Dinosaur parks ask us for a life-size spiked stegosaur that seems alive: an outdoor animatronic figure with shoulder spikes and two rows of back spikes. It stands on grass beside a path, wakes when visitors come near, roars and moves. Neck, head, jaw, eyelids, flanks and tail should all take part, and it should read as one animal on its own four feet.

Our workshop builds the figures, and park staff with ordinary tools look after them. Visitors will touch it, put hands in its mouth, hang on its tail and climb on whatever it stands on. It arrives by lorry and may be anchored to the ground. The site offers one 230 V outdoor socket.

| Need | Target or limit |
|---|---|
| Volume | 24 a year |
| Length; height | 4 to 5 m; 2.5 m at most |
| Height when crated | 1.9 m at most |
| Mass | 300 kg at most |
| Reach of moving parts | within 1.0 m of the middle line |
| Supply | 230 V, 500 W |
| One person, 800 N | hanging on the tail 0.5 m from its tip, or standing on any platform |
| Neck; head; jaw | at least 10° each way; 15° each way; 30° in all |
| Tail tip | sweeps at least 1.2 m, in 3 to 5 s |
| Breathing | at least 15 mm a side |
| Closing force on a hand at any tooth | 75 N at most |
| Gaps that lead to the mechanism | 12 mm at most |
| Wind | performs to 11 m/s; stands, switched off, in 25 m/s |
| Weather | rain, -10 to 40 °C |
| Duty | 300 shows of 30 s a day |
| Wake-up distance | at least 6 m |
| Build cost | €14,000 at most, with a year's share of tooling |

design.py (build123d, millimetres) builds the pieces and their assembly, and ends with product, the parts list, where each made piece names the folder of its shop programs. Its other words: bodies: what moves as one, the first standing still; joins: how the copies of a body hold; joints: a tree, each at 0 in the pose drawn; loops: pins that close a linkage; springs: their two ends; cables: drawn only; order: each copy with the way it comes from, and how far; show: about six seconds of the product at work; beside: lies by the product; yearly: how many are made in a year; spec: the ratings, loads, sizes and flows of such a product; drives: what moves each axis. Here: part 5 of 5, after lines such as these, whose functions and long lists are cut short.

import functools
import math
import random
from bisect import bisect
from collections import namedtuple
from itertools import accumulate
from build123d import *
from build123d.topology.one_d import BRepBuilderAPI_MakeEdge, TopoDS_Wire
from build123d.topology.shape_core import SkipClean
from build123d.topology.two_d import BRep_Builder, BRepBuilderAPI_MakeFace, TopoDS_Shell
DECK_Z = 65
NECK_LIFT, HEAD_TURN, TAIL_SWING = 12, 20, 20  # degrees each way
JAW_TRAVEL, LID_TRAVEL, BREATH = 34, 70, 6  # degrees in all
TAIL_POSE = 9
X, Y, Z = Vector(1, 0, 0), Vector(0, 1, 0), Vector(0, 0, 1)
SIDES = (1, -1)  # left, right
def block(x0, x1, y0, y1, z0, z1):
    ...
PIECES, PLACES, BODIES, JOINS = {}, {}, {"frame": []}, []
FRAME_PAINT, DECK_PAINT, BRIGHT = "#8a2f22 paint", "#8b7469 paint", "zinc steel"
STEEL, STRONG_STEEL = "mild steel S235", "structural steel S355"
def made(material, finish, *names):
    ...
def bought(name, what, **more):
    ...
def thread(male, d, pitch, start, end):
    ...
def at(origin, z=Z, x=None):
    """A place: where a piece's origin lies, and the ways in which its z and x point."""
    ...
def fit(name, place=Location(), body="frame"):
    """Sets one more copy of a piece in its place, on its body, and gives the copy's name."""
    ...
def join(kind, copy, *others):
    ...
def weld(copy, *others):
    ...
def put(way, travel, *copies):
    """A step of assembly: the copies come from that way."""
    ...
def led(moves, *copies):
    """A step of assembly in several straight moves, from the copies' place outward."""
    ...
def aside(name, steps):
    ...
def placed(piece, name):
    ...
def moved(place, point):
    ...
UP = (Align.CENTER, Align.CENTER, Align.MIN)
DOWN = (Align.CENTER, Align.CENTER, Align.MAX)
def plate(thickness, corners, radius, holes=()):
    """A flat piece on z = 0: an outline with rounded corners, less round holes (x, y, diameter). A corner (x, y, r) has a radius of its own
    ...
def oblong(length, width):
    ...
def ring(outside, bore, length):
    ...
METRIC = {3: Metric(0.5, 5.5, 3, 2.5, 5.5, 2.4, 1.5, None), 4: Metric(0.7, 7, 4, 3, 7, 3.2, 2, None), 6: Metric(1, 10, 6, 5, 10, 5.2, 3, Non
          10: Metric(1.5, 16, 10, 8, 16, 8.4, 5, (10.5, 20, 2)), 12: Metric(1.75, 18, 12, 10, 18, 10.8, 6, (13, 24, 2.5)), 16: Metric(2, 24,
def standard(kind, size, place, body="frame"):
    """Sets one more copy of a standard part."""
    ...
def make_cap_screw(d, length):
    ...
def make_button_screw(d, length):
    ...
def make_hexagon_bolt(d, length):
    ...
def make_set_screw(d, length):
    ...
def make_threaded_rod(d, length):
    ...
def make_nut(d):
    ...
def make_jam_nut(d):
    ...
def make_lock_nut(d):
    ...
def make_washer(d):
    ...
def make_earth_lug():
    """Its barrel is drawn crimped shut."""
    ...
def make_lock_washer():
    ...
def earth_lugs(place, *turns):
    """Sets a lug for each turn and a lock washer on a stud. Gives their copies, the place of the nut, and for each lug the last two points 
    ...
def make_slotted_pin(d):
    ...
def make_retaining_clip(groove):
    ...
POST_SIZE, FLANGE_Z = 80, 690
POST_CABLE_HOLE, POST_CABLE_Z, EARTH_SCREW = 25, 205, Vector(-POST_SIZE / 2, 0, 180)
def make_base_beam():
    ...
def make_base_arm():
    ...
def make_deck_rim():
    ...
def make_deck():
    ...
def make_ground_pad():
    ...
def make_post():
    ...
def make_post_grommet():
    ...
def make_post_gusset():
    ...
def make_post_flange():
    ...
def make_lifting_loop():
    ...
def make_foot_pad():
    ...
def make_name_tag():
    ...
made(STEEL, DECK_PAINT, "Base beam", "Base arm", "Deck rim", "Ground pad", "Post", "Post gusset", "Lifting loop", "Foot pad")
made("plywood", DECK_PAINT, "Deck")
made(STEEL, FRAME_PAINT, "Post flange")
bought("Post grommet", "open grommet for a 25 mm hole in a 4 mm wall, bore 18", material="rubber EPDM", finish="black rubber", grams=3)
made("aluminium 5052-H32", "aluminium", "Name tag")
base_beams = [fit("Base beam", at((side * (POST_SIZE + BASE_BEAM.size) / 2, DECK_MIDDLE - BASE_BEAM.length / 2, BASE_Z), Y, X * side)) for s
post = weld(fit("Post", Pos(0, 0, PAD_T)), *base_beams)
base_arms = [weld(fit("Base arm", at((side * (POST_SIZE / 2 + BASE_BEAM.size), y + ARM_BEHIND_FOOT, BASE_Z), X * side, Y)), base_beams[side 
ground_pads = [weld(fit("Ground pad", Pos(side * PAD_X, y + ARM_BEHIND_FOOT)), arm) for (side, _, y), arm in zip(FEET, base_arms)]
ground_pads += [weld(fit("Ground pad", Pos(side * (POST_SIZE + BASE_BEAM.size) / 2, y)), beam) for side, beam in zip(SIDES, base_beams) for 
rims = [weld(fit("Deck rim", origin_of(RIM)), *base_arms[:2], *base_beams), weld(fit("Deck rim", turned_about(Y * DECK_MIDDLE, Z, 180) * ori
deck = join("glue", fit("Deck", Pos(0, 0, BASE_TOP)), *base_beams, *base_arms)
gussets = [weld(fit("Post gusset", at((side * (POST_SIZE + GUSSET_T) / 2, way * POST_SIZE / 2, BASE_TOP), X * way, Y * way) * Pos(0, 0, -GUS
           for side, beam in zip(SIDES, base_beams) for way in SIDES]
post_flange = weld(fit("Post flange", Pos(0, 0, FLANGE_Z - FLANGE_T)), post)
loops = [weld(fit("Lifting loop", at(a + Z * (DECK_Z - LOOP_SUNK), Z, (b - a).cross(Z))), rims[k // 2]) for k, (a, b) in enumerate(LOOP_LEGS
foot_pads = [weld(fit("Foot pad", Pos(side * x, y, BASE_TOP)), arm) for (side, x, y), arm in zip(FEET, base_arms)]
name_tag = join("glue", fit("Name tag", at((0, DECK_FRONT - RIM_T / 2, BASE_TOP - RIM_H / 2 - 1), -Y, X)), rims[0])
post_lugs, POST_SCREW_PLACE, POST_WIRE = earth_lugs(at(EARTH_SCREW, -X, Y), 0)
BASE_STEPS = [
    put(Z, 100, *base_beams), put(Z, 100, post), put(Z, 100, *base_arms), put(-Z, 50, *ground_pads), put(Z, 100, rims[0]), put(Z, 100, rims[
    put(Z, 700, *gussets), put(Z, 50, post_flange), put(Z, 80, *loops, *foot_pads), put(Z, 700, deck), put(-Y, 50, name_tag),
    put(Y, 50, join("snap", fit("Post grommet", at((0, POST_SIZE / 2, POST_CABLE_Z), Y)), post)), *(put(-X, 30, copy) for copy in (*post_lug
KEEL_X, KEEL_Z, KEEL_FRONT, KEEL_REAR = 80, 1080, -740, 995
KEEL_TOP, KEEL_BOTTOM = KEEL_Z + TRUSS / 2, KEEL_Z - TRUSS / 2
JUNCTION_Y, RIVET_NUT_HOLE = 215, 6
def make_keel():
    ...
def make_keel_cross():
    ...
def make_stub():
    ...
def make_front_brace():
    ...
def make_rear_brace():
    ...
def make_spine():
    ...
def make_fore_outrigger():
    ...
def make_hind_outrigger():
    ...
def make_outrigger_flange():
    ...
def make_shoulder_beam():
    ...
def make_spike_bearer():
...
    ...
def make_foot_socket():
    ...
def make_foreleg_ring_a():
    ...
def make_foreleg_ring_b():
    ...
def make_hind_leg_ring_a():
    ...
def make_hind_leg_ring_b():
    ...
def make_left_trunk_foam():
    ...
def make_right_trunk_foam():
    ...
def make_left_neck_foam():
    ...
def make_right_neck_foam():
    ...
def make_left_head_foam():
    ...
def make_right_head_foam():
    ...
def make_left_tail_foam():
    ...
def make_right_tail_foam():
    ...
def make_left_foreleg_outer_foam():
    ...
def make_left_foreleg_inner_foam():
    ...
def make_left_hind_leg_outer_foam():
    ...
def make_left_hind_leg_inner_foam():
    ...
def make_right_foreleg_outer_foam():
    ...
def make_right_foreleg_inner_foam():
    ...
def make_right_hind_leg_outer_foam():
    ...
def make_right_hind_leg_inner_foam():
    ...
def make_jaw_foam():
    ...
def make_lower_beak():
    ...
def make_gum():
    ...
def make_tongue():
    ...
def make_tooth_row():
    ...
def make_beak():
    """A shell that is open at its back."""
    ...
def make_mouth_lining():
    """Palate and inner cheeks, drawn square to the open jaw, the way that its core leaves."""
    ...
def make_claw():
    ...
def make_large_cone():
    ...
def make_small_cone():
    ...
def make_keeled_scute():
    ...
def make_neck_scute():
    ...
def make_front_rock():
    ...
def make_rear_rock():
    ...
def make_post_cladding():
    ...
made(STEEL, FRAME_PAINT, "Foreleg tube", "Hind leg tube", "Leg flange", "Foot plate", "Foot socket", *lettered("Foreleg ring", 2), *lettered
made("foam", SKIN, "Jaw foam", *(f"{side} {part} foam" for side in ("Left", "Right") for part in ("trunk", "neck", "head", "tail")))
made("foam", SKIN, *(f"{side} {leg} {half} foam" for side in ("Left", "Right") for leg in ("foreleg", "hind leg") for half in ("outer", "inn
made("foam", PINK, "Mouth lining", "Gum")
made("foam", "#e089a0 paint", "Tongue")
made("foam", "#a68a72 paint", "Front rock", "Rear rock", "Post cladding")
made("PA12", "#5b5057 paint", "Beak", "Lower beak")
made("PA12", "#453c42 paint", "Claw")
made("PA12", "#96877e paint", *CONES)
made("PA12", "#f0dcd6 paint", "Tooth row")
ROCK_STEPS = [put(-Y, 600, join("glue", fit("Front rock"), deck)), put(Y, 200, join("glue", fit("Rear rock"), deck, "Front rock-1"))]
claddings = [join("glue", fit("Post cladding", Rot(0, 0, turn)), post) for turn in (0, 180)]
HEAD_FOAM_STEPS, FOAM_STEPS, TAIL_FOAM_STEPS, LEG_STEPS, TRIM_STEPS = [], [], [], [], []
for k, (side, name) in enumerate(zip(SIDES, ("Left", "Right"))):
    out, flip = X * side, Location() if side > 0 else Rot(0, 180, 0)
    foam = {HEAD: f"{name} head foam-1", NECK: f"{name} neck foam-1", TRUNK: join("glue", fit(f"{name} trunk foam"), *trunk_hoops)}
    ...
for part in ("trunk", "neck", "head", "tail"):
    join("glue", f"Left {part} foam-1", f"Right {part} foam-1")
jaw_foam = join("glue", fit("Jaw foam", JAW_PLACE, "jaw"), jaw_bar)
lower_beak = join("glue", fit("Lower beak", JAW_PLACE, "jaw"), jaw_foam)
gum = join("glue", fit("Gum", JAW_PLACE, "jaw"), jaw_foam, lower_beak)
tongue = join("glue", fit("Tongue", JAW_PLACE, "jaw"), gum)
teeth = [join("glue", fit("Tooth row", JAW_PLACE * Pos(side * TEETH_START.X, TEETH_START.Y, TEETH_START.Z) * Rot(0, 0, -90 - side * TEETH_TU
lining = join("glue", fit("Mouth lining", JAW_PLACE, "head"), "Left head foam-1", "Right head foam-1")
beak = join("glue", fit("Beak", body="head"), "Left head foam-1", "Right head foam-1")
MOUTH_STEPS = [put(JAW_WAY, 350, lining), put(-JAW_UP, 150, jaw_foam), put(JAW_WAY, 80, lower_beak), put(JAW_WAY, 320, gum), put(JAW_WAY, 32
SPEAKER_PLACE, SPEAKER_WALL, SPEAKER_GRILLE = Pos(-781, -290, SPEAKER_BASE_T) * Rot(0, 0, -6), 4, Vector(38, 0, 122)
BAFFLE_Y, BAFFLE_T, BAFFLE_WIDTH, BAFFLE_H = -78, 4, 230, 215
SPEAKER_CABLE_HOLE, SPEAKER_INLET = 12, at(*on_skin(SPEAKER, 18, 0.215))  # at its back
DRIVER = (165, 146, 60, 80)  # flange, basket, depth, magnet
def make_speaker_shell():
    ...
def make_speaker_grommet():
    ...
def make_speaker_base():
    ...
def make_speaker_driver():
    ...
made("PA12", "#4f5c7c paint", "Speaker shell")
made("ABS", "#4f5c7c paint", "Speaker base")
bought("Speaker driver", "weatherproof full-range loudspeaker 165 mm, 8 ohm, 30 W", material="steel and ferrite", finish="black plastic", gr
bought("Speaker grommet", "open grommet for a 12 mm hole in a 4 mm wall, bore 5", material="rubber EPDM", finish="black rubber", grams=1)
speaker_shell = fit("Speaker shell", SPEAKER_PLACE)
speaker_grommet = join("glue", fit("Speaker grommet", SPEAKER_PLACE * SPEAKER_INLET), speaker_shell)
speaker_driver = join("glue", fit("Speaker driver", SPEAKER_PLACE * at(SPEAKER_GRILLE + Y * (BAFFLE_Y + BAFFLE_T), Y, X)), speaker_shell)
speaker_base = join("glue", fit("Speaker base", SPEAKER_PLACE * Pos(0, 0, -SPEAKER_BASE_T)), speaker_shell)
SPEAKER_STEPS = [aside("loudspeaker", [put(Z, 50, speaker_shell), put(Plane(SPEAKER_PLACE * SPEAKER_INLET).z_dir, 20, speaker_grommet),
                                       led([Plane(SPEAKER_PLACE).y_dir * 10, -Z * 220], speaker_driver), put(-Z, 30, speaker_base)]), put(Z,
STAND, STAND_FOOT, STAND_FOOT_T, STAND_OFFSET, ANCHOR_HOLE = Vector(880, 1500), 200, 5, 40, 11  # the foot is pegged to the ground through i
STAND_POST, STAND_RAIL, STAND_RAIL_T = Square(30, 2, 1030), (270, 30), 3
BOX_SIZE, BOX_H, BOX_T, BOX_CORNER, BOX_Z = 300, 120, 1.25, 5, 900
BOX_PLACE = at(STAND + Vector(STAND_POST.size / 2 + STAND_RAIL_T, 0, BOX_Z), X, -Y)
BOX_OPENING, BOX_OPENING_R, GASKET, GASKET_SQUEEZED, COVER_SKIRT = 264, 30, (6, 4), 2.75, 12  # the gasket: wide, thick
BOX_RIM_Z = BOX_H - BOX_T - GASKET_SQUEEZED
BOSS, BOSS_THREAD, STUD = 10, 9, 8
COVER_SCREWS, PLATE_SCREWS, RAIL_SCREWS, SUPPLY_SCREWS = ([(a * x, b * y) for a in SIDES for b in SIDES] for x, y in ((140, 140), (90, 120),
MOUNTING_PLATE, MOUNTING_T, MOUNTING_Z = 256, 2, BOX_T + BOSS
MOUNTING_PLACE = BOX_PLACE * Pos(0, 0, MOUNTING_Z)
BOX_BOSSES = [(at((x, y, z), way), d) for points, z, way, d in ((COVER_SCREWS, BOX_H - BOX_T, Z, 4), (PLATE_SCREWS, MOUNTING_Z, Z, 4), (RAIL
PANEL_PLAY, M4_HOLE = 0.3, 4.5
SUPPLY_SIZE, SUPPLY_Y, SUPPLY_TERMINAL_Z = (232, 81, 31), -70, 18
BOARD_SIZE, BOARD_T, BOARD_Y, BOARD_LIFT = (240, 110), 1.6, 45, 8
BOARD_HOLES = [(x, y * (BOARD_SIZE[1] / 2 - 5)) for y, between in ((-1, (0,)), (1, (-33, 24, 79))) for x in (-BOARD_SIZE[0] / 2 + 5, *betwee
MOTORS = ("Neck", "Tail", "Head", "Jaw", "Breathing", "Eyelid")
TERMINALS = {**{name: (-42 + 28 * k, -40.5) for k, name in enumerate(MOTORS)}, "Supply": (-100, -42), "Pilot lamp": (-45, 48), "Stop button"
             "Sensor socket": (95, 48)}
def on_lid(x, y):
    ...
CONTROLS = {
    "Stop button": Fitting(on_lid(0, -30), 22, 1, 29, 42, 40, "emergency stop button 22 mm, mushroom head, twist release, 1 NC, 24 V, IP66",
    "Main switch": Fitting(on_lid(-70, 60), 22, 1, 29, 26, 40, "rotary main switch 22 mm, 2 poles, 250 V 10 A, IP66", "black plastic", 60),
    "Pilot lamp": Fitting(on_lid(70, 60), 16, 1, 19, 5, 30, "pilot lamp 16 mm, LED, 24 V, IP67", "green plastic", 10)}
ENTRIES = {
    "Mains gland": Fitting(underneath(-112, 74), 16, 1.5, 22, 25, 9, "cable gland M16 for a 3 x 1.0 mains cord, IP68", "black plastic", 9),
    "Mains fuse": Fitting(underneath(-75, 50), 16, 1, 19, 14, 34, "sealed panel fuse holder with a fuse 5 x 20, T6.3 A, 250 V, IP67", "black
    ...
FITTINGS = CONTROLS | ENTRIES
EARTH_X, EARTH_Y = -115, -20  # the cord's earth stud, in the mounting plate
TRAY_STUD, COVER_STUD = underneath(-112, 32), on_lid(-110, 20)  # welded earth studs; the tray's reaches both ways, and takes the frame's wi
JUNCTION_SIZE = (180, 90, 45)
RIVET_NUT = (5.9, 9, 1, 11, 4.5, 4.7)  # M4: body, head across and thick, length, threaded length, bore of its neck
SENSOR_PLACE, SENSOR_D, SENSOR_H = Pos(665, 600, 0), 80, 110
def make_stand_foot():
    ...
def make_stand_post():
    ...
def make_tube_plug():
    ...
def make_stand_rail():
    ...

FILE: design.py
def make_box_tray():
    with BuildPart() as tray:
        for wall, mode in ((0, Mode.ADD), (BOX_T, Mode.SUBTRACT)):
            with BuildSketch(Plane.XY.offset(wall)):
                RectangleRounded(BOX_SIZE - 2 * wall, BOX_SIZE - 2 * wall, BOX_CORNER - wall)
            extrude(amount=BOX_RIM_Z - 2 * wall, mode=mode)
        with BuildSketch(Plane.XY.offset(BOX_RIM_Z)):
            RectangleRounded(BOX_OPENING, BOX_OPENING, BOX_OPENING_R)
        extrude(amount=-BOX_T, mode=Mode.SUBTRACT)
        for place, d in BOX_BOSSES:
            with Locations(place):
                Cylinder(d + 1, BOSS, align=DOWN)
                Cylinder(d / 2, BOSS_THREAD, align=DOWN, mode=Mode.SUBTRACT)
        with Locations(TRAY_STUD * Pos(0, 0, -BOX_T / 2)):
            Cylinder(4 / 2, 2 * STUD + BOX_T)
        for part in ENTRIES.values():
            with Locations(part.place):
                Cylinder((part.d + PANEL_PLAY) / 2, 4 * BOX_T, mode=Mode.SUBTRACT)
    return tray.part


def make_box_cover():
    with BuildPart() as cover:
        for wall, mode in ((0, Mode.ADD), (BOX_T, Mode.SUBTRACT)):
            with BuildSketch(Plane.XY.offset(BOX_H - COVER_SKIRT)):
                RectangleRounded(BOX_SIZE + 4 - 2 * wall, BOX_SIZE + 4 - 2 * wall, BOX_CORNER - wall)
            extrude(amount=COVER_SKIRT - wall, mode=mode)
        with Locations(COVER_STUD):
            Cylinder(4 / 2, STUD + BOX_T, align=DOWN)
        for place, d in (*((part.place, part.d + PANEL_PLAY) for part in CONTROLS.values()), *((on_lid(x, y), M4_HOLE) for x, y in COVER_SCREWS)):
            with Locations(place):
                Cylinder(d / 2, 4 * BOX_T, mode=Mode.SUBTRACT)
    return cover.part


def make_box_gasket():
    """It is foamed into the cover, inside the four screws, and drawn as thick as it is before the cover is screwed down."""
    with BuildPart() as gasket:
        with BuildSketch(Plane.XY.offset(BOX_H - BOX_T)):
            for grown, mode in ((2 + GASKET[0], Mode.ADD), (2, Mode.SUBTRACT)):
                RectangleRounded(BOX_OPENING + 2 * grown, BOX_OPENING + 2 * grown, BOX_OPENING_R + grown, mode=mode)
        extrude(amount=-GASKET[1])
    return gasket.part


def make_mounting_plate():
    holes = [*PLATE_SCREWS, *((x, y + SUPPLY_Y) for x, y in SUPPLY_SCREWS), (EARTH_X, EARTH_Y)]
    return plate(MOUNTING_T, oblong(MOUNTING_PLATE, MOUNTING_PLATE), BOX_OPENING_R, [*((x, y, M4_HOLE) for x, y in holes), *((x, y + BOARD_Y, 4.2) for x, y in BOARD_HOLES)])


def make_sequencer_board():
    return plate(BOARD_T, oblong(*BOARD_SIZE), 0, [(x, y, 3.2) for x, y in BOARD_HOLES])


def make_power_supply():
    length, width, high = SUPPLY_SIZE
    with BuildPart() as supply:
        Box(length, width, high, align=UP)
        add(block(length / 2 - 18, length, -width / 2 + 2, width, SUPPLY_TERMINAL_Z, high), mode=Mode.SUBTRACT)  # the terminal row
        with Locations(*SUPPLY_SCREWS):
            Cylinder(2, 5, align=UP, mode=Mode.SUBTRACT)
    return supply.part


def fitting(part):
    with BuildPart() as piece:
        Cylinder(part.collar / 2, 4, align=UP)
        Cylinder(0.42 * part.collar, part.out, align=UP)
        Cylinder(part.d / 2, 9, align=DOWN)
        Cylinder(part.d / 2 - 1.5, part.inside, align=DOWN)
        if part is FITTINGS["Stop button"]:
            with Locations((0, 0, part.out)):
                Cone(20, 15, 12, align=DOWN)
        if part is FITTINGS["Main switch"]:
            with Locations((0, 0, part.out)), GridLocations(part.collar + 7, 0, 2, 1):
                Box(part.collar, part.collar, part.out / 2, align=DOWN, mode=Mode.SUBTRACT)  # its knob
        if part is FITTINGS["Mains gland"]:
            Cylinder(4, 4 * part.out, mode=Mode.SUBTRACT)
    return piece.part


def make_stop_button():
    return fitting(FITTINGS["Stop button"])


def make_mains_gland():
    return fitting(FITTINGS["Mains gland"])


def make_mains_fuse():
    return fitting(FITTINGS["Mains fuse"])


def make_pilot_lamp():
    return fitting(FITTINGS["Pilot lamp"])


def make_sound_socket():
    return fitting(FITTINGS["Sound socket"])


def make_sensor_socket():
    return fitting(FITTINGS["Sensor socket"])


def make_motion_socket():
    return fitting(FITTINGS["Motion socket"])


def make_main_switch():
    return fitting(FITTINGS["Main switch"])


def make_breather():
    return fitting(FITTINGS["Breather"])


def make_standoff():
    return ring(4.2, 3, BOARD_LIFT)


def make_rivet_nut():
    body, head, head_t, length, threaded, neck = RIVET_NUT
    with BuildPart() as nut:
        Cylinder(head / 2, head_t, align=UP)
        Cylinder(body / 2, length - head_t, align=DOWN)
        chamfer(nut.faces().sort_by(Axis.Z)[0].edges(), 0.4)
        with Locations((0, 0, (head_t - length) / 2 - 0.3)), PolarLocations(body / 2, 24):  # knurl
            Box(0.3, 0.06 * body, length - head_t - 0.6, mode=Mode.SUBTRACT)
        Cylinder(4 / 2, 3 * length, mode=Mode.SUBTRACT)
        with Locations((0, 0, head_t - length + threaded)):
            Cylinder(neck / 2, length, align=UP, mode=Mode.SUBTRACT)
    return nut.part


def make_junction_box():
    with BuildPart() as box:
        with BuildSketch():
            RectangleRounded(JUNCTION_SIZE[0], 24, 6)
            with GridLocations(2 * KEEL_X, 0, 2, 1):
                Circle(2.25, mode=Mode.SUBTRACT)
        extrude(amount=3)
        with BuildSketch():
            RectangleRounded(2 * KEEL_X - 30, JUNCTION_SIZE[1], 8)
        extrude(amount=JUNCTION_SIZE[2])
    return box.part


def make_motion_sensor():
    with BuildPart() as sensor:
        Cylinder(0.4 * SENSOR_D, 8, align=UP)
        Cylinder(0.24 * SENSOR_D, SENSOR_H - 25, align=UP)
        with Locations((0, 0, SENSOR_H)):
            Cone(SENSOR_D / 2, 0.2 * SENSOR_D, 25, align=DOWN)
        with Locations(at((0, 0, SENSOR_H - 42), -Y)):
            Cylinder(11, 0.24 * SENSOR_D + 4, align=UP)  # lens
    return sensor.part


def behind_wall(place):
    return place * at(-Z * BOX_T, -Z, X)


def earth_stud(place, turns, *way_out):
    """Sets lugs, lock washer and nut on a stud. Gives their steps, and the ends of the wires."""
    copies, seat, *wires = earth_lugs(place, *turns)
    return [led(way_out, copy) for copy in (*copies, standard("Nut", "M4", seat))], *wires


def panel_parts(parts, *way_out):
    """Sets each part in its hole. Gives their steps; way_out: the moves of the nuts."""
    steps = []
    for name, part in parts.items():
        place = BOX_PLACE * part.place
        bought(name, part.what, material="PA6" if "plastic" in part.finish else "brass", finish=part.finish, grams=part.grams, threads=[thread(True, part.d, part.pitch, (0, 0, 0), (0, 0, -9))])
        steps += [put(Plane(place).z_dir, 60, fit(name, place)), led(way_out, panel_nut(part.d, part.pitch, behind_wall(place)))]
    return steps


ENCLOSURE = "sheet steel enclosure 300 x 300 x 120, IP66, with cover and foamed gasket"
made(STEEL, "#5d6b45 paint", "Stand foot", "Stand post", "Stand rail")
made("aluminium 5052-H32", "aluminium", "Mounting plate")
made("FR4", "green plastic", "Sequencer board")
bought("Box tray", ENCLOSURE, material="steel", finish="light grey paint", grams=2500,
       threads=[*(thread(False, d, METRIC[d].pitch, place.position, moved(place, -Z * BOSS_THREAD)) for place, d in BOX_BOSSES),
                thread(True, 4, 0.7, moved(TRAY_STUD, Z * STUD), moved(behind_wall(TRAY_STUD), Z * STUD))])
bought("Box cover", ENCLOSURE, material="steel", finish="light grey paint", grams=1020, threads=[thread(True, 4, 0.7, behind_wall(COVER_STUD).position, moved(behind_wall(COVER_STUD), Z * STUD))])
bought("Box gasket", ENCLOSURE, material="foam", finish="black rubber", grams=8)
bought("Power supply", "fanless enclosed power supply 24 V 500 W, 21 A, 232 x 81 x 31, with terminal cover", material="aluminium", finish="aluminium", grams=900,
       threads=[thread(False, 4, 0.7, (x, y, 0), (x, y, 5)) for x, y in SUPPLY_SCREWS])
bought("Standoff", f"STANDOFF M3x{BOARD_LIFT}")
bought("Rivet nut", "blind rivet nut M4, flat head, sheet 0.5-3, steel", material=BRIGHT, finish=BRIGHT, grams=1.38, threads=[thread(False, 4, 0.7, (0, 0, -5.5), (0, 0, -10))])
bought("Junction box", "junction box IP65 with 24 terminals, 15 A", material="ABS", finish="grey plastic", grams=260)
bought("Motion sensor", "passive infrared motion sensor 24 V, 90 degrees, 7 m, IP65", material="ASA", finish="#5d6b45 plastic", grams=140)
stand_foot = fit("Stand foot", Pos(STAND + X * STAND_OFFSET))
stand_post = weld(fit("Stand post", Pos(STAND + Z * STAND_FOOT_T)), stand_foot)
bought("Tube plug", "ribbed end plug for square tube 30 x 2", material="rubber EPDM", finish="black rubber", grams=8)
stand_plug = join("press", fit("Tube plug", Pos(STAND + Z * (STAND_FOOT_T + STAND_POST.length))), stand_post)
stand_rails = [weld(fit("Stand rail", BOX_PLACE * Pos(0, side * RAIL_SCREWS[0][1], -STAND_RAIL_T)), stand_post) for side in SIDES]
mounting_plate = fit("Mounting plate", MOUNTING_PLACE)
EARTH_PLACE = MOUNTING_PLACE * Pos(EARTH_X, EARTH_Y, MOUNTING_T)
PLATE_EARTH_STEPS, CORD_WIRE, PLATE_WIRE = earth_stud(EARTH_PLACE * Pos(0, 0, METRIC[4].nut), (180, 0), X * 20)
COVER_EARTH_STEPS, COVER_WIRE = earth_stud(behind_wall(BOX_PLACE * COVER_STUD), (-90,), -X * 20)
FRAME_EARTH_STEPS, FRAME_WIRE = earth_stud(BOX_PLACE * TRAY_STUD, (180,), -Z * 20)
TRAY_EARTH_STEPS, TRAY_WIRE = earth_stud(behind_wall(BOX_PLACE * TRAY_STUD), (180,), Z * 36, X * BOX_H)
BOX_STEPS = [
    aside("stand", [put(Z, 50, stand_foot), put(Z, 50, stand_post), put(X, 50, *stand_rails)]), put(Z, 50, "@stand"), put(Z, 30, stand_plug),
    aside("chassis", [
        put(X, 50, mounting_plate), put(-X, 20, *(join("press", fit("Standoff", MOUNTING_PLACE * Pos(x, y + BOARD_Y)), mounting_plate) for x, y in BOARD_HOLES)),
        put(-X, 20, standard("Button screw", "M4x16", EARTH_PLACE * at(-Z * MOUNTING_T, -Z))), put(X, 20, standard("Nut", "M4", EARTH_PLACE)), *PLATE_EARTH_STEPS,
        put(X, 50, fit("Power supply", MOUNTING_PLACE * Pos(0, SUPPLY_Y, MOUNTING_T) * Rot(0, 0, 180))),
        put(-X, 20, *(standard("Button screw", "M4x6", MOUNTING_PLACE * at((x, y + SUPPLY_Y, 0), -Z)) for x, y in SUPPLY_SCREWS)),
        put(X, 50, fit("Sequencer board", MOUNTING_PLACE * Pos(0, BOARD_Y, BOARD_LIFT))),
        put(X, 50, *(standard("Cap screw", "M3x6", MOUNTING_PLACE * Pos(x, y + BOARD_Y, BOARD_LIFT + BOARD_T)) for x, y in BOARD_HOLES))]),
    aside("box lid", [put(X, 50, fit("Box cover", BOX_PLACE), fit("Box gasket", BOX_PLACE)), *panel_parts(CONTROLS, -X * 50), *COVER_EARTH_STEPS]),
    aside("control box", [
        put(X, 50, fit("Box tray", BOX_PLACE)), *FRAME_EARTH_STEPS, *TRAY_EARTH_STEPS,
        put(X, BOX_H + 20, "@chassis"), put(X, BOX_H, *(standard("Button screw", "M4x8", MOUNTING_PLACE * Pos(x, y, MOUNTING_T)) for x, y in PLATE_SCREWS)), *panel_parts(ENTRIES, Z * 36, X * BOX_H),
        put(X, 60, "@box lid"), put(X, 20, *(standard("Button screw", "M4x8", BOX_PLACE * on_lid(x, y)) for x, y in COVER_SCREWS))]),
    put(X, 50, "@control box"), put(-X, 20, *(standard("Button screw", "M6x10", BOX_PLACE * at((x, y, -STAND_RAIL_T), -Z)) for x, y in RAIL_SCREWS))]
JUNCTION_PLACE = Pos(0, JUNCTION_Y, KEEL_TOP + RIVET_NUT[2])
JUNCTION_STEPS = [put(Z, 20, *(join("crimp", fit("Rivet nut", Pos(side * KEEL_X, JUNCTION_Y, KEEL_TOP)), keel) for side, keel in zip(SIDES, keels))),  # drawn as they are before setting
                  led([Z * 10, X * 500], fit("Junction box", JUNCTION_PLACE)), put(Z, 20, *(standard("Button screw", "M4x16", JUNCTION_PLACE * Pos(side * KEEL_X, 0, 3)) for side in SIDES))]
sensor = fit("Motion sensor", SENSOR_PLACE)

# ---- Cables
# 230 V, 2.5 A: cord; live through the mains fuse, and both cores through the main switch to the supply; earth to its stud, and on to the supply, the tray, the cover and the figure's post.
# The cord's far end and its 30 mA residual-current plug are left out, as are the ties that hold the cables to the frames every 200 mm
# 24 V, 21 A from the supply: the board, the pilot lamp, the motion sensor, the amplifier, and through the stop button the coil of relay K1, which feeds all motors.
# 24 V motor rail, 15 A, a fuse and a MOSFET each: neck Q1 and tail Q2 4.2 A, head Q3 2.5 A, jaw Q4 and breathing Q5 1.7 A, eyelids Q6 0.3 A.
# The loom has 21 cores of 1 mm2: two for each motor, five parking contacts, the eyelids' encoder (J6) and home switch (J12), 5 V and ground.
# From the junction box each motor has a cable of its own; the home switch shares the eyelid motor's. The worm gears hold without brakes.
# 5 V, 1 A from the board's converter: the sequencer, the encoder, the home switch, and the sound player with its memory card. The sensor starts the sequence.
CABLES = []


def cable(d, finish, *points):
    """A cable through points of the frame; a body's name puts the points after it on that body."""
    body, stops = "frame", []
    for point in points:
        if isinstance(point, str):
            body = point
        else:
            stops.append((body, Vector(point)))
    legs = [(b - a).normalized() for (_, a), (_, b) in zip(stops, stops[1:])]
    ways = [(a + b - Z * (a.Z + b.Z) * (a.Z * b.Z <= 0)).normalized() for a, b in zip(legs[:1] + legs, legs + legs[-1:])]  # level where it lies on something
    CABLES.append({"d": d, "finish": f"{finish} rubber", "through": [[body, [round(v, 1) for v in point], [round(v, 3) for v in way]] for (body, point), way in zip(stops, ways)]})


def in_box(*points):
    return [moved(BOX_PLACE, Vector(p)) for p in points]


def panel(name, depth=None, across=0):
    """A point on a panel part's axis, so far inside the wall; its terminals, if no depth is given."""
    part = FITTINGS[name]
    return moved(part.place, Vector(across, 0, -(part.inside if depth is None else depth)))


def terminal(name, above=0, across=0):
    x, y = TERMINALS[name]
    return Vector(x + across, y + BOARD_Y, MOUNTING_Z + BOARD_LIFT + BOARD_T + 10 + above)


def supply_screw(number, above=0):
    """The supply's terminals, from the top: live, neutral, earth, minus, plus."""
    return Vector(9 - SUPPLY_SIZE[0] / 2, SUPPLY_Y + 14 * (number - 2), MOUNTING_Z + MOUNTING_T + SUPPLY_TERMINAL_Z + above)


def down_the_stand(name, d):
    """A cable's way from its entry down over the edge of the stand's foot, toward the figure."""
    top = moved(BOX_PLACE, panel(name, -FITTINGS[name].out))
    return [top, top - Z * 60, Vector(top.X, top.Y, 200), Vector(top.X, min(top.Y - 110, STAND.Y - STAND_FOOT / 2), 4 * STAND_FOOT_T + d / 2)]


def to_motor(name, motor):
    place = PLACES[f"{name} motor"][0]
    return moved(place, motor_lead(motor) - Z * 18), moved(place, motor_lead(motor))


CORD_END = panel("Mains gland", 28)
JUNCTION_FRONT, JUNCTION_Z = JUNCTION_Y - JUNCTION_SIZE[1] / 2, KEEL_TOP + 28
ON_DECK = DECK_Z + 8
cable(7.5, "black", *in_box(CORD_END), *down_the_stand("Mains gland", 7.5), (945, 1320, 4), (820, 1290, 4), (0, 1290, 4), (-560, 1160, 4), (-670, 700, 4), (-690, 200, 4), (-780, -20, 4),
      (-925, -110, 4), (-1050, -5, 4), (-1167, 170, 4), (-1288, 310, 4), (-1462, 480, 4))
cable(2.5, "brown", *in_box(CORD_END, (-104, 104, 68), (-82, 100, 54), panel("Mains fuse", across=-3)))
cable(2.5, "brown", *in_box(panel("Mains fuse", across=3), (-68, 98, 52), panel("Main switch", 62, 7), panel("Main switch", across=7)))
cable(2.5, "blue", *in_box(CORD_END, (-106, 92, 66), panel("Main switch", 60, -7) + Y * 8, panel("Main switch", across=-7)))
for number, finish, across in ((0, "brown", 2.5), (1, "blue", -2.5)):
    cable(2.5, finish, *in_box(panel("Main switch", across=across), panel("Main switch", 58, across) - Y * 8, (across - 95, -20, 78), supply_screw(number, 30), supply_screw(number)))
cable(2.5, "green", *in_box(CORD_END, (-124, 90, 68), (-140, 10, 40)), *CORD_WIRE)
cable(2.5, "green", *in_box(supply_screw(2), supply_screw(2, 14), (-98, -54, 54), (-90, -22, 48)), *PLATE_WIRE)

cable(2.5, "green", *TRAY_WIRE[::-1], *in_box((-136, 115, 34), (-132, 20, 44), (-96, -12, 46)), *PLATE_WIRE)
cable(2.5, "green", *TRAY_WIRE[::-1], *in_box((-132, 120, 50), (-120, 66, 92)), *COVER_WIRE)
cable(2.5, "green", *FRAME_WIRE[::-1], FRAME_WIRE[0] - Z * 40, STAND + Vector(50, 110, 200), STAND + Vector(45, -100, 22), (900, 1250, 2), (760, 900, 2), (590, 795, ON_DECK), (400, 775, ON_DECK), (110, 770, ON_DECK),
      (14, 690, ON_DECK), (14, 500, ON_DECK), (-20, 300, ON_DECK), (-68, 130, 110), (-62, 55, 172), *POST_WIRE)
for number, finish, across in ((3, "black", 4), (4, "red", -4)):
    cable(3.5, finish, *in_box(supply_screw(number), supply_screw(number, 30 - 8 * (number - 3)), terminal("Supply", 22, across), terminal("Supply", 0, across)))
for name in ("Pilot lamp", "Stop button", "Sound socket", "Sensor socket"):
    cable(3.5, "grey", *in_box(terminal(name), terminal(name, 20) - Y * 6, panel(name, FITTINGS[name].inside + 22), panel(name)))
for k, name in enumerate((*MOTORS, "Home switch")):
    across = 3.6 * (k - 3)
    cable(3.5, "grey", *in_box(terminal(name), terminal(name, 24) + Y * 4, panel("Motion socket", 34, across), panel("Motion socket", across=across)))
cable(15, "black", *down_the_stand("Motion socket", 15), (900, 1190, 8), (760, 930, 8), (590, 820, ON_DECK), (400, 800, ON_DECK), (100, 790, ON_DECK), (-2, 690, ON_DECK), (-2, 500, ON_DECK), (0, 260, ON_DECK), (0, 135, 150),
      (0, 72, POST_CABLE_Z - 2), (0, POST_SIZE / 2, POST_CABLE_Z), (0, 2, POST_CABLE_Z + 20), (0, -12, 300), (0, 0, FLANGE_Z), (0, 0, KEEL_TOP), (0, 50, 1165), (0, 120, JUNCTION_Z + 8), (0, JUNCTION_FRONT, JUNCTION_Z))
cable(7, "grey", (65, 200, JUNCTION_Z), (115, 175, JUNCTION_Z), (140, 0, 1090), (165, -300, 985), (160, -400, 970), *to_motor("Neck", LARGE_MOTOR))
cable(7, "grey", (45, JUNCTION_Y + JUNCTION_SIZE[1] / 2, JUNCTION_Z), (60, 320, JUNCTION_Z), (130, 520, 1112), (140, 630, 1116), *to_motor("Tail", LARGE_MOTOR))
cable(7, "grey", (40, JUNCTION_FRONT, JUNCTION_Z), (55, 100, 1135), (75, -60, 1190), (50, -135, 1235), (15, -135, 1248), *to_motor("Breathing", SMALL_MOTOR))
for k, (name, motor, d, onward) in enumerate((
        ("Head", MIDDLE_MOTOR, 7, ((-55, -770, 1180), (-15, -815, 1165))),
        ("Jaw", SMALL_MOTOR, 7, ((-45, -795, 1320), (-23, -850, 1352), (-20, -905, 1395), (-8, -955, 1440), "head", (-5, -1025, 1448), (-15, -1100, 1470), (-28, -1185, 1474))),
        ("Eyelid", LID_MOTOR, 4, ((-55, -795, 1325), (-30, -850, 1356), (-26, -905, 1403), (2, -955, 1450), "head", (5, -1025, 1458), (15, -1100, 1490), (38, -1135, 1520))))):
    x = -64 - 9 * k  # along the right keel, in a slack arch over the neck's axis, and on the head's axis over its shaft
    cable(d, "grey", (x + 34, JUNCTION_FRONT, JUNCTION_Z), (x, 60, 1118), (x, -300, 1118), (x, -490, 1165), (x, -560, 1195), (x, -622, 1282), "neck", (x, -700, 1215), *onward, *to_motor(name, motor))
cable(3, "black", "head", moved(HOME_PLACE, -Z * (HOME_SWITCH[2] + 5)), moved(HOME_PLACE, -Z * (HOME_SWITCH[2] + 16)), (-10, -1250, 1514), (-8, -1200, 1506), (8, -1178, 1496), (28, -1168, 1500), *to_motor("Eyelid", LID_MOTOR))
cable(5, "black", *down_the_stand("Sound socket", 5), (820, 1240, 3), (0, 1260, 3), (-545, 1135, 3), (-650, 700, 3), (-720, 100, 3),
      *(moved(SPEAKER_PLACE * SPEAKER_INLET, Z * z) for z in (45, 15, -15, -40)), *(moved(SPEAKER_PLACE, Vector(p)) for p in ((32, 40, 85), SPEAKER_GRILLE + Y * (BAFFLE_Y + BAFFLE_T + DRIVER[2]))))
cable(5, "black", *down_the_stand("Sensor socket", 5), (920, 1000, 3), (700, 720, 3), moved(SENSOR_PLACE, Vector(0, 0.24 * SENSOR_D, 14)))


# ---- Order of assembly
TRUNK_FRAME_STEPS = [
    put(Z, 50, stub_flange), put(Z, 50, stub), put(Z, 60, *stub_crosses), put(Z, 60, *keels), put(Z, 60, *keel_crosses), put(-Y, 200, braces[0]), put(Y, 200, braces[1]),
    put(Z, 60, *uprights), put(Z, 60, spine), put(Z, 60, *bearing_pads), put(-Z, 100, neck_motor_plate), put(Z, 60, lower_tail_plate), put(Y, 60, upper_tail_plate), put(Z, 60, tail_prop), put(X, 60, tail_motor_plate),
    put(X, 200, breathing_plate), put(X, 450, trunk_ties[2]), put(-Y, 950, trunk_hoops[2]), put(X, 450, trunk_ties[3]), put(Y, 650, trunk_hoops[3]), put(X, 450, trunk_ties[4]), put(Y, 320, trunk_hoops[4]),
    put(X, 450, trunk_ties[1]), put(-Y, 620, trunk_hoops[1]), put(X, 450, trunk_ties[0]), put(-Y, 340, trunk_hoops[0]),
    put(-Z, 60, *outriggers), put(X, 30, *outrigger_flanges[::2]), put(-X, 30, *outrigger_flanges[1::2]),
    put(Z, 60, shoulder_beam), put(X, 200, spring_anchor), put(-Y, 30, *frame_hooks), put(X, 750, *flank_bars), put(Z, 250, *bearers), *SOCKETS["frame"],
    put(X, 300, *trunk_stringers[:3]), put(-X, 300, *trunk_stringers[3:])]
TAIL_FRAME_STEPS = [
    put(Z, 50, tail_hub), put(TAIL_SIDE, 50, tail_rocker), put(TAIL_WAY, 50, tail_beam),
    *(step for bearer, bar in zip(tail_bearers, tail_hoops) for step in (put(Z, 50, bearer), put(Plane(TAIL_TURN * TAIL_BEAM_PLACE).z_dir, 1400, bar))), *SOCKETS["tail"],
    put(-Z, 100, tail_stringers[0]), put(TAIL_SIDE, 100, tail_stringers[1]), put(-TAIL_SIDE, 100, tail_stringers[2])]
ORDER = [
    aside("base", BASE_STEPS), put(Z, 50, "@base"), put(X, 100, claddings[0]), put(-X, 100, claddings[1]), *ROCK_STEPS,
    aside("trunk frame", TRUNK_FRAME_STEPS), put(Z, 200, "@trunk frame"), put(Z, 50, *flange_bolts), put(-Z, 35, *flange_washers), put(-Z, 35, *flange_nuts),
    *JUNCTION_STEPS, *PILLOW_STEPS, *NECK_STEPS, *HEAD_STEPS, aside("tail frame", TAIL_FRAME_STEPS), *TAIL_STEPS, *BREATH_STEPS,
    *MOUTH_STEPS, *HEAD_FOAM_STEPS, *FOAM_STEPS, *TAIL_FOAM_STEPS, put(-Y, 100, beak), *LEG_STEPS, *TRIM_STEPS, *SPIKE_STEPS, *BOX_STEPS, *SPEAKER_STEPS, put(Z, 150, sensor)]

if __name__ == "__main__":
    assembly = Compound(children=[
        *placed(make_base_beam(), "Base beam"),  # Base beam
        *placed(make_post(), "Post"),  # Post
        *placed(make_base_arm(), "Base arm"),  # Base arm
        *placed(make_ground_pad(), "Ground pad"),  # Ground pad
        *placed(make_deck_rim(), "Deck rim"),  # Deck rim
        *placed(make_deck(), "Deck"),  # Deck
        *placed(make_post_gusset(), "Post gusset"),  # Post gusset
        *placed(make_post_flange(), "Post flange"),  # Post flange
        *placed(make_lifting_loop(), "Lifting loop"),  # Lifting loop
        *placed(make_foot_pad(), "Foot pad"),  # Foot pad
        *placed(make_name_tag(), "Name tag"),  # Name tag
        *placed(make_post_grommet(), "Post grommet"),  # Post grommet
        *placed(make_button_screw(4, 8), "Button screw M4x8"),  # Button screw M4x8
        *placed(make_stub(), "Stub"),  # Stub
        *placed(make_keel_cross(), "Keel cross"),  # Keel cross
        *placed(make_keel(), "Keel"),  # Keel
        *placed(make_front_brace(), "Front brace"),  # Front brace
        *placed(make_rear_brace(), "Rear brace"),  # Rear brace
        *placed(make_fore_outrigger(), "Fore outrigger"),  # Fore outrigger
        *placed(make_hind_outrigger(), "Hind outrigger"),  # Hind outrigger
        *placed(make_shoulder_beam(), "Shoulder beam"),  # Shoulder beam
        *placed(make_upright_a(), "Upright A"),  # Upright A
        *placed(make_upright_b(), "Upright B"),  # Upright B
        *placed(make_upright_c(), "Upright C"),  # Upright C
        *placed(make_spine(), "Spine"),  # Spine
        *placed(make_spike_bearer(), "Spike bearer"),  # Spike bearer
        *placed(make_spring_anchor(), "Spring anchor"),  # Spring anchor
        *placed(make_trunk_tie_a(), "Trunk tie A"),  # Trunk tie A
        *placed(make_trunk_tie_b(), "Trunk tie B"),  # Trunk tie B
        *placed(make_trunk_tie_c(), "Trunk tie C"),  # Trunk tie C
        *placed(make_trunk_tie_d(), "Trunk tie D"),  # Trunk tie D
        *placed(make_trunk_tie_e(), "Trunk tie E"),  # Trunk tie E
        *placed(make_trunk_hoop_a(), "Trunk hoop A"),  # Trunk hoop A
        *placed(make_trunk_hoop_b(), "Trunk hoop B"),  # Trunk hoop B
        *placed(make_trunk_hoop_c(), "Trunk hoop C"),  # Trunk hoop C
        *placed(make_trunk_hoop_d(), "Trunk hoop D"),  # Trunk hoop D
        *placed(make_trunk_hoop_e(), "Trunk hoop E"),  # Trunk hoop E
        *placed(make_left_trunk_stringer_a(), "Left trunk stringer A"),  # Left trunk stringer A
        *placed(make_left_trunk_stringer_b(), "Left trunk stringer B"),  # Left trunk stringer B
        *placed(make_left_trunk_stringer_c(), "Left trunk stringer C"),  # Left trunk stringer C
        *placed(make_right_trunk_stringer_a(), "Right trunk stringer A"),  # Right trunk stringer A
        *placed(make_right_trunk_stringer_b(), "Right trunk stringer B"),  # Right trunk stringer B
        *placed(make_right_trunk_stringer_c(), "Right trunk stringer C"),  # Right trunk stringer C
        *placed(make_hexagon_bolt(16, 45), "Hexagon bolt M16x45"),  # Hexagon bolt M16x45
        *placed(make_washer(16), "Washer M16"),  # Washer M16
        *placed(make_lock_nut(16), "Lock nut M16"),  # Lock nut M16
        *placed(make_bearing_pad(), "Bearing pad"),  # Bearing pad
        *placed(make_neck_motor_plate(), "Neck motor plate"),  # Neck motor plate
        *placed(make_pillow_block(), "Pillow block"),  # Pillow block
        *placed(make_pillow_block_outer_ring(), "Pillow block outer ring"),  # Pillow block outer ring
        *placed(make_pillow_block_inner_ring(), "Pillow block inner ring"),  # Pillow block inner ring
        *placed(make_washer(10), "Washer M10"),  # Washer M10
        *placed(make_cap_screw(10, 30), "Cap screw M10x30"),  # Cap screw M10x30
        *placed(make_large_hub(), "Large hub"),  # Large hub
        *placed(make_neck_rocker(), "Neck rocker"),  # Neck rocker
        *placed(make_neck_post(), "Neck post"),  # Neck post
        *placed(make_neck_plate(), "Neck plate"),  # Neck plate
        *placed(make_neck_strut(), "Neck strut"),  # Neck strut
        *placed(make_bearing_plate(), "Bearing plate"),  # Bearing plate
        *placed(make_neck_beam(), "Neck beam"),  # Neck beam
        *placed(make_neck_tie_a(), "Neck tie A"),  # Neck tie A
        *placed(make_neck_tie_b(), "Neck tie B"),  # Neck tie B
        *placed(make_neck_hoop_a(), "Neck hoop A"),  # Neck hoop A
        *placed(make_neck_hoop_b(), "Neck hoop B"),  # Neck hoop B
        *placed(make_left_neck_stringer(), "Left neck stringer"),  # Left neck stringer
        *placed(make_right_neck_stringer(), "Right neck stringer"),  # Right neck stringer
        *placed(make_small_hub(), "Small hub"),  # Small hub
        *placed(make_head_rocker(), "Head rocker"),  # Head rocker
        *placed(make_oval_bearing(), "Oval bearing"),  # Oval bearing
        *placed(make_oval_bearing_outer_ring(), "Oval bearing outer ring"),  # Oval bearing outer ring
        *placed(make_oval_bearing_inner_ring(), "Oval bearing inner ring"),  # Oval bearing inner ring
        *placed(make_hexagon_bolt(10, 35), "Hexagon bolt M10x35"),  # Hexagon bolt M10x35
        *placed(make_lock_nut(10), "Lock nut M10"),  # Lock nut M10
        *placed(make_head_shaft(), "Head shaft"),  # Head shaft
        *placed(make_neck_shaft(), "Neck shaft"),  # Neck shaft
        *placed(make_spring_hook(), "Spring hook"),  # Spring hook
        *placed(make_neck_spring(), "Neck spring"),  # Neck spring
        *placed(make_slotted_pin(6), "Slotted pin 6"),  # Slotted pin 6
        *placed(make_set_screw(6, 6), "Set screw M6x6"),  # Set screw M6x6
        *placed(make_head_motor(), "Head motor"),  # Head motor
        *placed(make_head_motor_shaft(), "Head motor shaft"),  # Head motor shaft
        *placed(make_button_screw(6, 12), "Button screw M6x12"),  # Button screw M6x12
        *placed(make_key(5), "Key 5"),  # Key 5
        *placed(make_head_crank(), "Head crank"),  # Head crank
        *placed(make_set_screw(4, 6), "Set screw M4x6"),  # Set screw M4x6
        *placed(make_threaded_rod(8, 100), "Threaded rod M8x100"),  # Threaded rod M8x100
        *placed(make_jam_nut(8), "Jam nut M8"),  # Jam nut M8
        *placed(make_rod_end(8), "Rod end M8"),  # Rod end M8
        *placed(make_rod_end_ball(8), "Rod end ball M8"),  # Rod end ball M8
        *placed(make_rod_spacer(8), "Rod spacer M8"),  # Rod spacer M8
        *placed(make_cap_screw(8, 25), "Cap screw M8x25"),  # Cap screw M8x25
        *placed(make_neck_motor(), "Neck motor"),  # Neck motor
        *placed(make_neck_motor_shaft(), "Neck motor shaft"),  # Neck motor shaft
        *placed(make_key(6), "Key 6"),  # Key 6
        *placed(make_neck_crank(), "Neck crank"),  # Neck crank
        *placed(make_set_screw(6, 8), "Set screw M6x8"),  # Set screw M6x8
        *placed(make_slotted_pin(8), "Slotted pin 8"),  # Slotted pin 8
        *placed(make_threaded_rod(10, 180), "Threaded rod M10x180"),  # Threaded rod M10x180
        *placed(make_jam_nut(10), "Jam nut M10"),  # Jam nut M10
        *placed(make_rod_end(10), "Rod end M10"),  # Rod end M10
        *placed(make_rod_end_ball(10), "Rod end ball M10"),  # Rod end ball M10
        *placed(make_rod_spacer(10), "Rod spacer M10"),  # Rod spacer M10
        *placed(make_cap_screw(10, 35), "Cap screw M10x35"),  # Cap screw M10x35
        *placed(make_cap_screw(10, 45), "Cap screw M10x45"),  # Cap screw M10x45
        *placed(make_skull_arm(), "Skull arm"),  # Skull arm
        *placed(make_skull_back(), "Skull back"),  # Skull back
        *placed(make_left_skull_plate(), "Left skull plate"),  # Left skull plate
        *placed(make_right_skull_plate(), "Right skull plate"),  # Right skull plate
        *placed(make_skull_arch(), "Skull arch"),  # Skull arch
        *placed(make_snout_bar(), "Snout bar"),  # Snout bar
        *placed(make_eye_bracket(), "Eye bracket"),  # Eye bracket
        *placed(make_bronze_bush(12), "Bronze bush 12"),  # Bronze bush 12
        *placed(make_bronze_bush(6), "Bronze bush 6"),  # Bronze bush 6
        *placed(make_jaw_bar(), "Jaw bar"),  # Jaw bar
        *placed(make_jaw_tie(), "Jaw tie"),  # Jaw tie
        *placed(make_jaw_rocker(), "Jaw rocker"),  # Jaw rocker
        *placed(make_jaw_cheek(), "Jaw cheek"),  # Jaw cheek
        *placed(make_washer(12), "Washer M12"),  # Washer M12
        *placed(make_jaw_pin(), "Jaw pin"),  # Jaw pin
        *placed(make_retaining_clip(10), "Retaining clip 10"),  # Retaining clip 10
        *placed(make_eyelid_shaft(), "Eyelid shaft"),  # Eyelid shaft
        *placed(make_eyelid_rocker(), "Eyelid rocker"),  # Eyelid rocker
        *placed(make_retaining_clip(5), "Retaining clip 5"),  # Retaining clip 5
        *placed(make_eyelid(), "Eyelid"),  # Eyelid
        *placed(make_eye(), "Eye"),  # Eye
        *placed(make_eyelid_motor(), "Eyelid motor"),  # Eyelid motor
        *placed(make_eyelid_motor_shaft(), "Eyelid motor shaft"),  # Eyelid motor shaft
        *placed(make_cap_screw(3, 6), "Cap screw M3x6"),  # Cap screw M3x6
        *placed(make_eyelid_crank(), "Eyelid crank"),  # Eyelid crank
        *placed(make_set_screw(3, 6), "Set screw M3x6"),  # Set screw M3x6
        *placed(make_jaw_motor(), "Jaw motor"),  # Jaw motor
        *placed(make_jaw_motor_shaft(), "Jaw motor shaft"),  # Jaw motor shaft
        *placed(make_key(3), "Key 3"),  # Key 3
        *placed(make_jaw_crank(), "Jaw crank"),  # Jaw crank
        *placed(make_threaded_rod(3, 110), "Threaded rod M3x110"),  # Threaded rod M3x110
        *placed(make_jam_nut(3), "Jam nut M3"),  # Jam nut M3
        *placed(make_rod_end(3), "Rod end M3"),  # Rod end M3
        *placed(make_rod_end_ball(3), "Rod end ball M3"),  # Rod end ball M3
        *placed(make_rod_spacer(3), "Rod spacer M3"),  # Rod spacer M3
        *placed(make_cap_screw(3, 12), "Cap screw M3x12"),  # Cap screw M3x12
        *placed(make_jaw_push_rod(), "Jaw push rod"),  # Jaw push rod
        *placed(make_jaw_swivel(), "Jaw swivel"),  # Jaw swivel
        *placed(make_jaw_spring(), "Jaw spring"),  # Jaw spring
        *placed(make_jaw_opening_spring(), "Jaw opening spring"),  # Jaw opening spring
        *placed(make_spring_seat(), "Spring seat"),  # Spring seat
        *placed(make_cap_screw(8, 30), "Cap screw M8x30"),  # Cap screw M8x30
        *placed(make_retaining_clip(6), "Retaining clip 6"),  # Retaining clip 6
        *placed(make_home_switch(), "Home switch"),  # Home switch
        *placed(make_panel_nut(8, 1), "Panel nut M8x1"),  # Panel nut M8x1
        *placed(make_lower_tail_plate(), "Lower tail plate"),  # Lower tail plate
        *placed(make_upper_tail_plate(), "Upper tail plate"),  # Upper tail plate
        *placed(make_tail_motor_prop(), "Tail motor prop"),  # Tail motor prop
        *placed(make_tail_motor_plate(), "Tail motor plate"),  # Tail motor plate
        *placed(make_tail_hub(), "Tail hub"),  # Tail hub
        *placed(make_tail_rocker(), "Tail rocker"),  # Tail rocker
        *placed(make_tail_beam(), "Tail beam"),  # Tail beam
        *placed(make_tail_bearer_a(), "Tail bearer A"),  # Tail bearer A
        *placed(make_tail_bearer_b(), "Tail bearer B"),  # Tail bearer B
        *placed(make_tail_bearer_c(), "Tail bearer C"),  # Tail bearer C
        *placed(make_tail_bearer_d(), "Tail bearer D"),  # Tail bearer D
        *placed(make_tail_hoop_a(), "Tail hoop A"),  # Tail hoop A
        *placed(make_tail_hoop_b(), "Tail hoop B"),  # Tail hoop B
        *placed(make_tail_hoop_c(), "Tail hoop C"),  # Tail hoop C
        *placed(make_tail_hoop_d(), "Tail hoop D"),  # Tail hoop D
        *placed(make_lower_tail_stringer(), "Lower tail stringer"),  # Lower tail stringer
        *placed(make_left_tail_stringer(), "Left tail stringer"),  # Left tail stringer
        *placed(make_right_tail_stringer(), "Right tail stringer"),  # Right tail stringer
        *placed(make_square_bearing(), "Square bearing"),  # Square bearing
        *placed(make_square_bearing_outer_ring(), "Square bearing outer ring"),  # Square bearing outer ring
        *placed(make_square_bearing_inner_ring(), "Square bearing inner ring"),  # Square bearing inner ring
        *placed(make_hexagon_bolt(10, 40), "Hexagon bolt M10x40"),  # Hexagon bolt M10x40
        *placed(make_tail_shaft(), "Tail shaft"),  # Tail shaft
        *placed(make_tail_motor(), "Tail motor"),  # Tail motor
        *placed(make_tail_motor_shaft(), "Tail motor shaft"),  # Tail motor shaft
        *placed(make_tail_crank(), "Tail crank"),  # Tail crank
        *placed(make_threaded_rod(10, 220), "Threaded rod M10x220"),  # Threaded rod M10x220
        *placed(make_flank_bar(), "Flank bar"),  # Flank bar
        *placed(make_breathing_plate(), "Breathing plate"),  # Breathing plate
        *placed(make_breathing_motor(), "Breathing motor"),  # Breathing motor
        *placed(make_breathing_motor_shaft(), "Breathing motor shaft"),  # Breathing motor shaft
        *placed(make_breathing_crank(), "Breathing crank"),  # Breathing crank
        *placed(make_flank_hinge(), "Flank hinge"),  # Flank hinge
        *placed(make_flank_rocker(), "Flank rocker"),  # Flank rocker
        *placed(make_flank_hoop(), "Flank hoop"),  # Flank hoop
        *placed(make_shoulder_screw(), "Shoulder screw"),  # Shoulder screw
        *placed(make_threaded_rod(8, 120), "Threaded rod M8x120"),  # Threaded rod M8x120
        *placed(make_cap_screw(8, 40), "Cap screw M8x40"),  # Cap screw M8x40
        *placed(make_short_spike(), "Short spike"),  # Short spike
        *placed(make_core_socket(), "Core socket"),  # Core socket
        *placed(make_spike_core(180), "Spike core 180"),  # Spike core 180
        *placed(make_spike_core(240), "Spike core 240"),  # Spike core 240
        *placed(make_spike_core(260), "Spike core 260"),  # Spike core 260
        *placed(make_spike_core(280), "Spike core 280"),  # Spike core 280
        *placed(make_spike_core(300), "Spike core 300"),  # Spike core 300
        *placed(make_spike_core(320), "Spike core 320"),  # Spike core 320
        *placed(make_spike_core(340), "Spike core 340"),  # Spike core 340
        *placed(make_middle_spike(), "Middle spike"),  # Middle spike
        *placed(make_bowed_spike(), "Bowed spike"),  # Bowed spike
        *placed(make_long_spike(), "Long spike"),  # Long spike
        *placed(make_neck_spike(), "Neck spike"),  # Neck spike
        *placed(make_left_crown_spike(), "Left crown spike"),  # Left crown spike
        *placed(make_right_crown_spike(), "Right crown spike"),  # Right crown spike
        *placed(make_left_shoulder_spike(), "Left shoulder spike"),  # Left shoulder spike
        *placed(make_right_shoulder_spike(), "Right shoulder spike"),  # Right shoulder spike
        *placed(make_front_rock(), "Front rock"),  # Front rock
        *placed(make_rear_rock(), "Rear rock"),  # Rear rock
        *placed(make_post_cladding(), "Post cladding"),  # Post cladding
        *placed(make_left_trunk_foam(), "Left trunk foam"),  # Left trunk foam
        *placed(make_foreleg_tube(), "Foreleg tube"),  # Foreleg tube
        *placed(make_foreleg_ring_a(), "Foreleg ring A"),  # Foreleg ring A
        *placed(make_foreleg_ring_b(), "Foreleg ring B"),  # Foreleg ring B
        *placed(make_foot_plate(), "Foot plate"),  # Foot plate
        *placed(make_foot_socket(), "Foot socket"),  # Foot socket
        *placed(make_leg_flange(), "Leg flange"),  # Leg flange
        *placed(make_outrigger_flange(), "Outrigger flange"),  # Outrigger flange
        *placed(make_cap_screw(10, 25), "Cap screw M10x25"),  # Cap screw M10x25
        *placed(make_left_foreleg_inner_foam(), "Left foreleg inner foam"),  # Left foreleg inner foam
        *placed(make_left_foreleg_outer_foam(), "Left foreleg outer foam"),  # Left foreleg outer foam
        *placed(make_hexagon_bolt(8, 12), "Hexagon bolt M8x12"),  # Hexagon bolt M8x12
        *placed(make_claw(), "Claw"),  # Claw
        *placed(make_hind_leg_tube(), "Hind leg tube"),  # Hind leg tube
        *placed(make_hind_leg_ring_a(), "Hind leg ring A"),  # Hind leg ring A
        *placed(make_hind_leg_ring_b(), "Hind leg ring B"),  # Hind leg ring B

        *placed(make_left_hind_leg_inner_foam(), "Left hind leg inner foam"),  # Left hind leg inner foam
        *placed(make_left_hind_leg_outer_foam(), "Left hind leg outer foam"),  # Left hind leg outer foam
        *placed(make_large_cone(), "Large cone"),  # Large cone
        *placed(make_small_cone(), "Small cone"),  # Small cone
        *placed(make_keeled_scute(), "Keeled scute"),  # Keeled scute
        *placed(make_neck_scute(), "Neck scute"),  # Neck scute
        *placed(make_left_head_foam(), "Left head foam"),  # Left head foam
        *placed(make_left_tail_foam(), "Left tail foam"),  # Left tail foam
        *placed(make_left_neck_foam(), "Left neck foam"),  # Left neck foam
        *placed(make_right_trunk_foam(), "Right trunk foam"),  # Right trunk foam
        *placed(make_right_foreleg_inner_foam(), "Right foreleg inner foam"),  # Right foreleg inner foam
        *placed(make_right_foreleg_outer_foam(), "Right foreleg outer foam"),  # Right foreleg outer foam
        *placed(make_right_hind_leg_inner_foam(), "Right hind leg inner foam"),  # Right hind leg inner foam
        *placed(make_right_hind_leg_outer_foam(), "Right hind leg outer foam"),  # Right hind leg outer foam
        *placed(make_right_head_foam(), "Right head foam"),  # Right head foam
        *placed(make_right_tail_foam(), "Right tail foam"),  # Right tail foam
        *placed(make_right_neck_foam(), "Right neck foam"),  # Right neck foam
        *placed(make_left_eye_socket(), "Left eye socket"),  # Left eye socket
        *placed(make_right_eye_socket(), "Right eye socket"),  # Right eye socket
        *placed(make_jaw_foam(), "Jaw foam"),  # Jaw foam
        *placed(make_lower_beak(), "Lower beak"),  # Lower beak
        *placed(make_gum(), "Gum"),  # Gum
        *placed(make_tongue(), "Tongue"),  # Tongue
        *placed(make_tooth_row(), "Tooth row"),  # Tooth row
        *placed(make_mouth_lining(), "Mouth lining"),  # Mouth lining
        *placed(make_beak(), "Beak"),  # Beak
        *placed(make_speaker_shell(), "Speaker shell"),  # Speaker shell
        *placed(make_speaker_grommet(), "Speaker grommet"),  # Speaker grommet
        *placed(make_speaker_driver(), "Speaker driver"),  # Speaker driver
        *placed(make_speaker_base(), "Speaker base"),  # Speaker base
        *placed(make_stand_foot(), "Stand foot"),  # Stand foot
        *placed(make_stand_post(), "Stand post"),  # Stand post
        *placed(make_tube_plug(), "Tube plug"),  # Tube plug
        *placed(make_stand_rail(), "Stand rail"),  # Stand rail
        *placed(make_box_tray(), "Box tray"),  # Box tray
        *placed(make_mounting_plate(), "Mounting plate"),  # Mounting plate
        *placed(make_standoff(), "Standoff"),  # Standoff
        *placed(make_nut(4), "Nut M4"),  # Nut M4
        *placed(make_earth_lug(), "Earth lug"),  # Earth lug
        *placed(make_lock_washer(), "Lock washer"),  # Lock washer
        *placed(make_power_supply(), "Power supply"),  # Power supply
        *placed(make_button_screw(4, 6), "Button screw M4x6"),  # Button screw M4x6
        *placed(make_sequencer_board(), "Sequencer board"),  # Sequencer board
        *placed(make_main_switch(), "Main switch"),  # Main switch
        *placed(make_stop_button(), "Stop button"),  # Stop button
        *placed(make_panel_nut(22, 1), "Panel nut M22x1"),  # Panel nut M22x1
        *placed(make_mains_gland(), "Mains gland"),  # Mains gland
        *placed(make_panel_nut(16, 1.5), "Panel nut M16x1.5"),  # Panel nut M16x1.5
        *placed(make_mains_fuse(), "Mains fuse"),  # Mains fuse
        *placed(make_panel_nut(16, 1), "Panel nut M16x1"),  # Panel nut M16x1
        *placed(make_pilot_lamp(), "Pilot lamp"),  # Pilot lamp
        *placed(make_sound_socket(), "Sound socket"),  # Sound socket
        *placed(make_sensor_socket(), "Sensor socket"),  # Sensor socket
        *placed(make_motion_socket(), "Motion socket"),  # Motion socket
        *placed(make_panel_nut(28, 1.5), "Panel nut M28x1.5"),  # Panel nut M28x1.5
        *placed(make_breather(), "Breather"),  # Breather
        *placed(make_box_cover(), "Box cover"),  # Box cover
        *placed(make_box_gasket(), "Box gasket"),  # Box gasket
        *placed(make_button_screw(6, 10), "Button screw M6x10"),  # Button screw M6x10
        *placed(make_rivet_nut(), "Rivet nut"),  # Rivet nut
        *placed(make_junction_box(), "Junction box"),  # Junction box
        *placed(make_button_screw(4, 16), "Button screw M4x16"),  # Button screw M4x16
        *placed(make_motion_sensor(), "Motion sensor"),  # Motion sensor
    ])

product = {
    "name": "Animatronic spiked stegosaur",
    "yearly": 24,
    "pieces": PIECES,
    "bodies": BODIES,
    "joins": JOINS,
    "joints": JOINTS,
    "loops": LOOPS,
    "drives": DRIVES,
    "springs": [*({"copy": copy, "from": ["frame", list(start)], "to": ["neck", list(end)]} for copy, (start, end) in zip(springs, SPRING_ENDS)), *JAW_SPRINGS],
    "cables": CABLES,
    "beside": [speaker_shell, speaker_grommet, speaker_base, speaker_driver, sensor],
    "order": ORDER,
    "show": [{"move": {"neck lift": NECK_LIFT, "head turn": HEAD_TURN, "jaw": -JAW_TRAVEL, "tail swing": (TAIL_POSE + TAIL_SWING) / 2, "breathing": BREATH / 2}, "seconds": 1.5},
             {"move": {"neck lift": 0, "head turn": 0, "jaw": 0, "blink": LID_TRAVEL, "tail swing": TAIL_POSE + TAIL_SWING, "breathing": BREATH}, "seconds": 1.5},
             {"move": {"neck lift": -NECK_LIFT, "head turn": -HEAD_TURN, "jaw": -JAW_TRAVEL, "blink": 0, "tail swing": (TAIL_POSE + TAIL_SWING) / 2, "breathing": BREATH / 2}, "seconds": 1.5},
             {"move": {"neck lift": 0, "head turn": 0, "jaw": 0, "tail swing": 0, "breathing": 0}, "seconds": 1.5}],
    "spec": {"grams": 225000, "size": [None, 4430, 2200], "volts": 230, "watts": 500,
             "loads": [{"on": tail_beam, "newtons": VISITOR, "way": [0, 0, -1], "at": list(moved(TAIL_TURN, TAIL_END))}, {"on": deck, "newtons": VISITOR, "way": [0, 0, -1], "at": [330, 780, DECK_Z]}]},
}
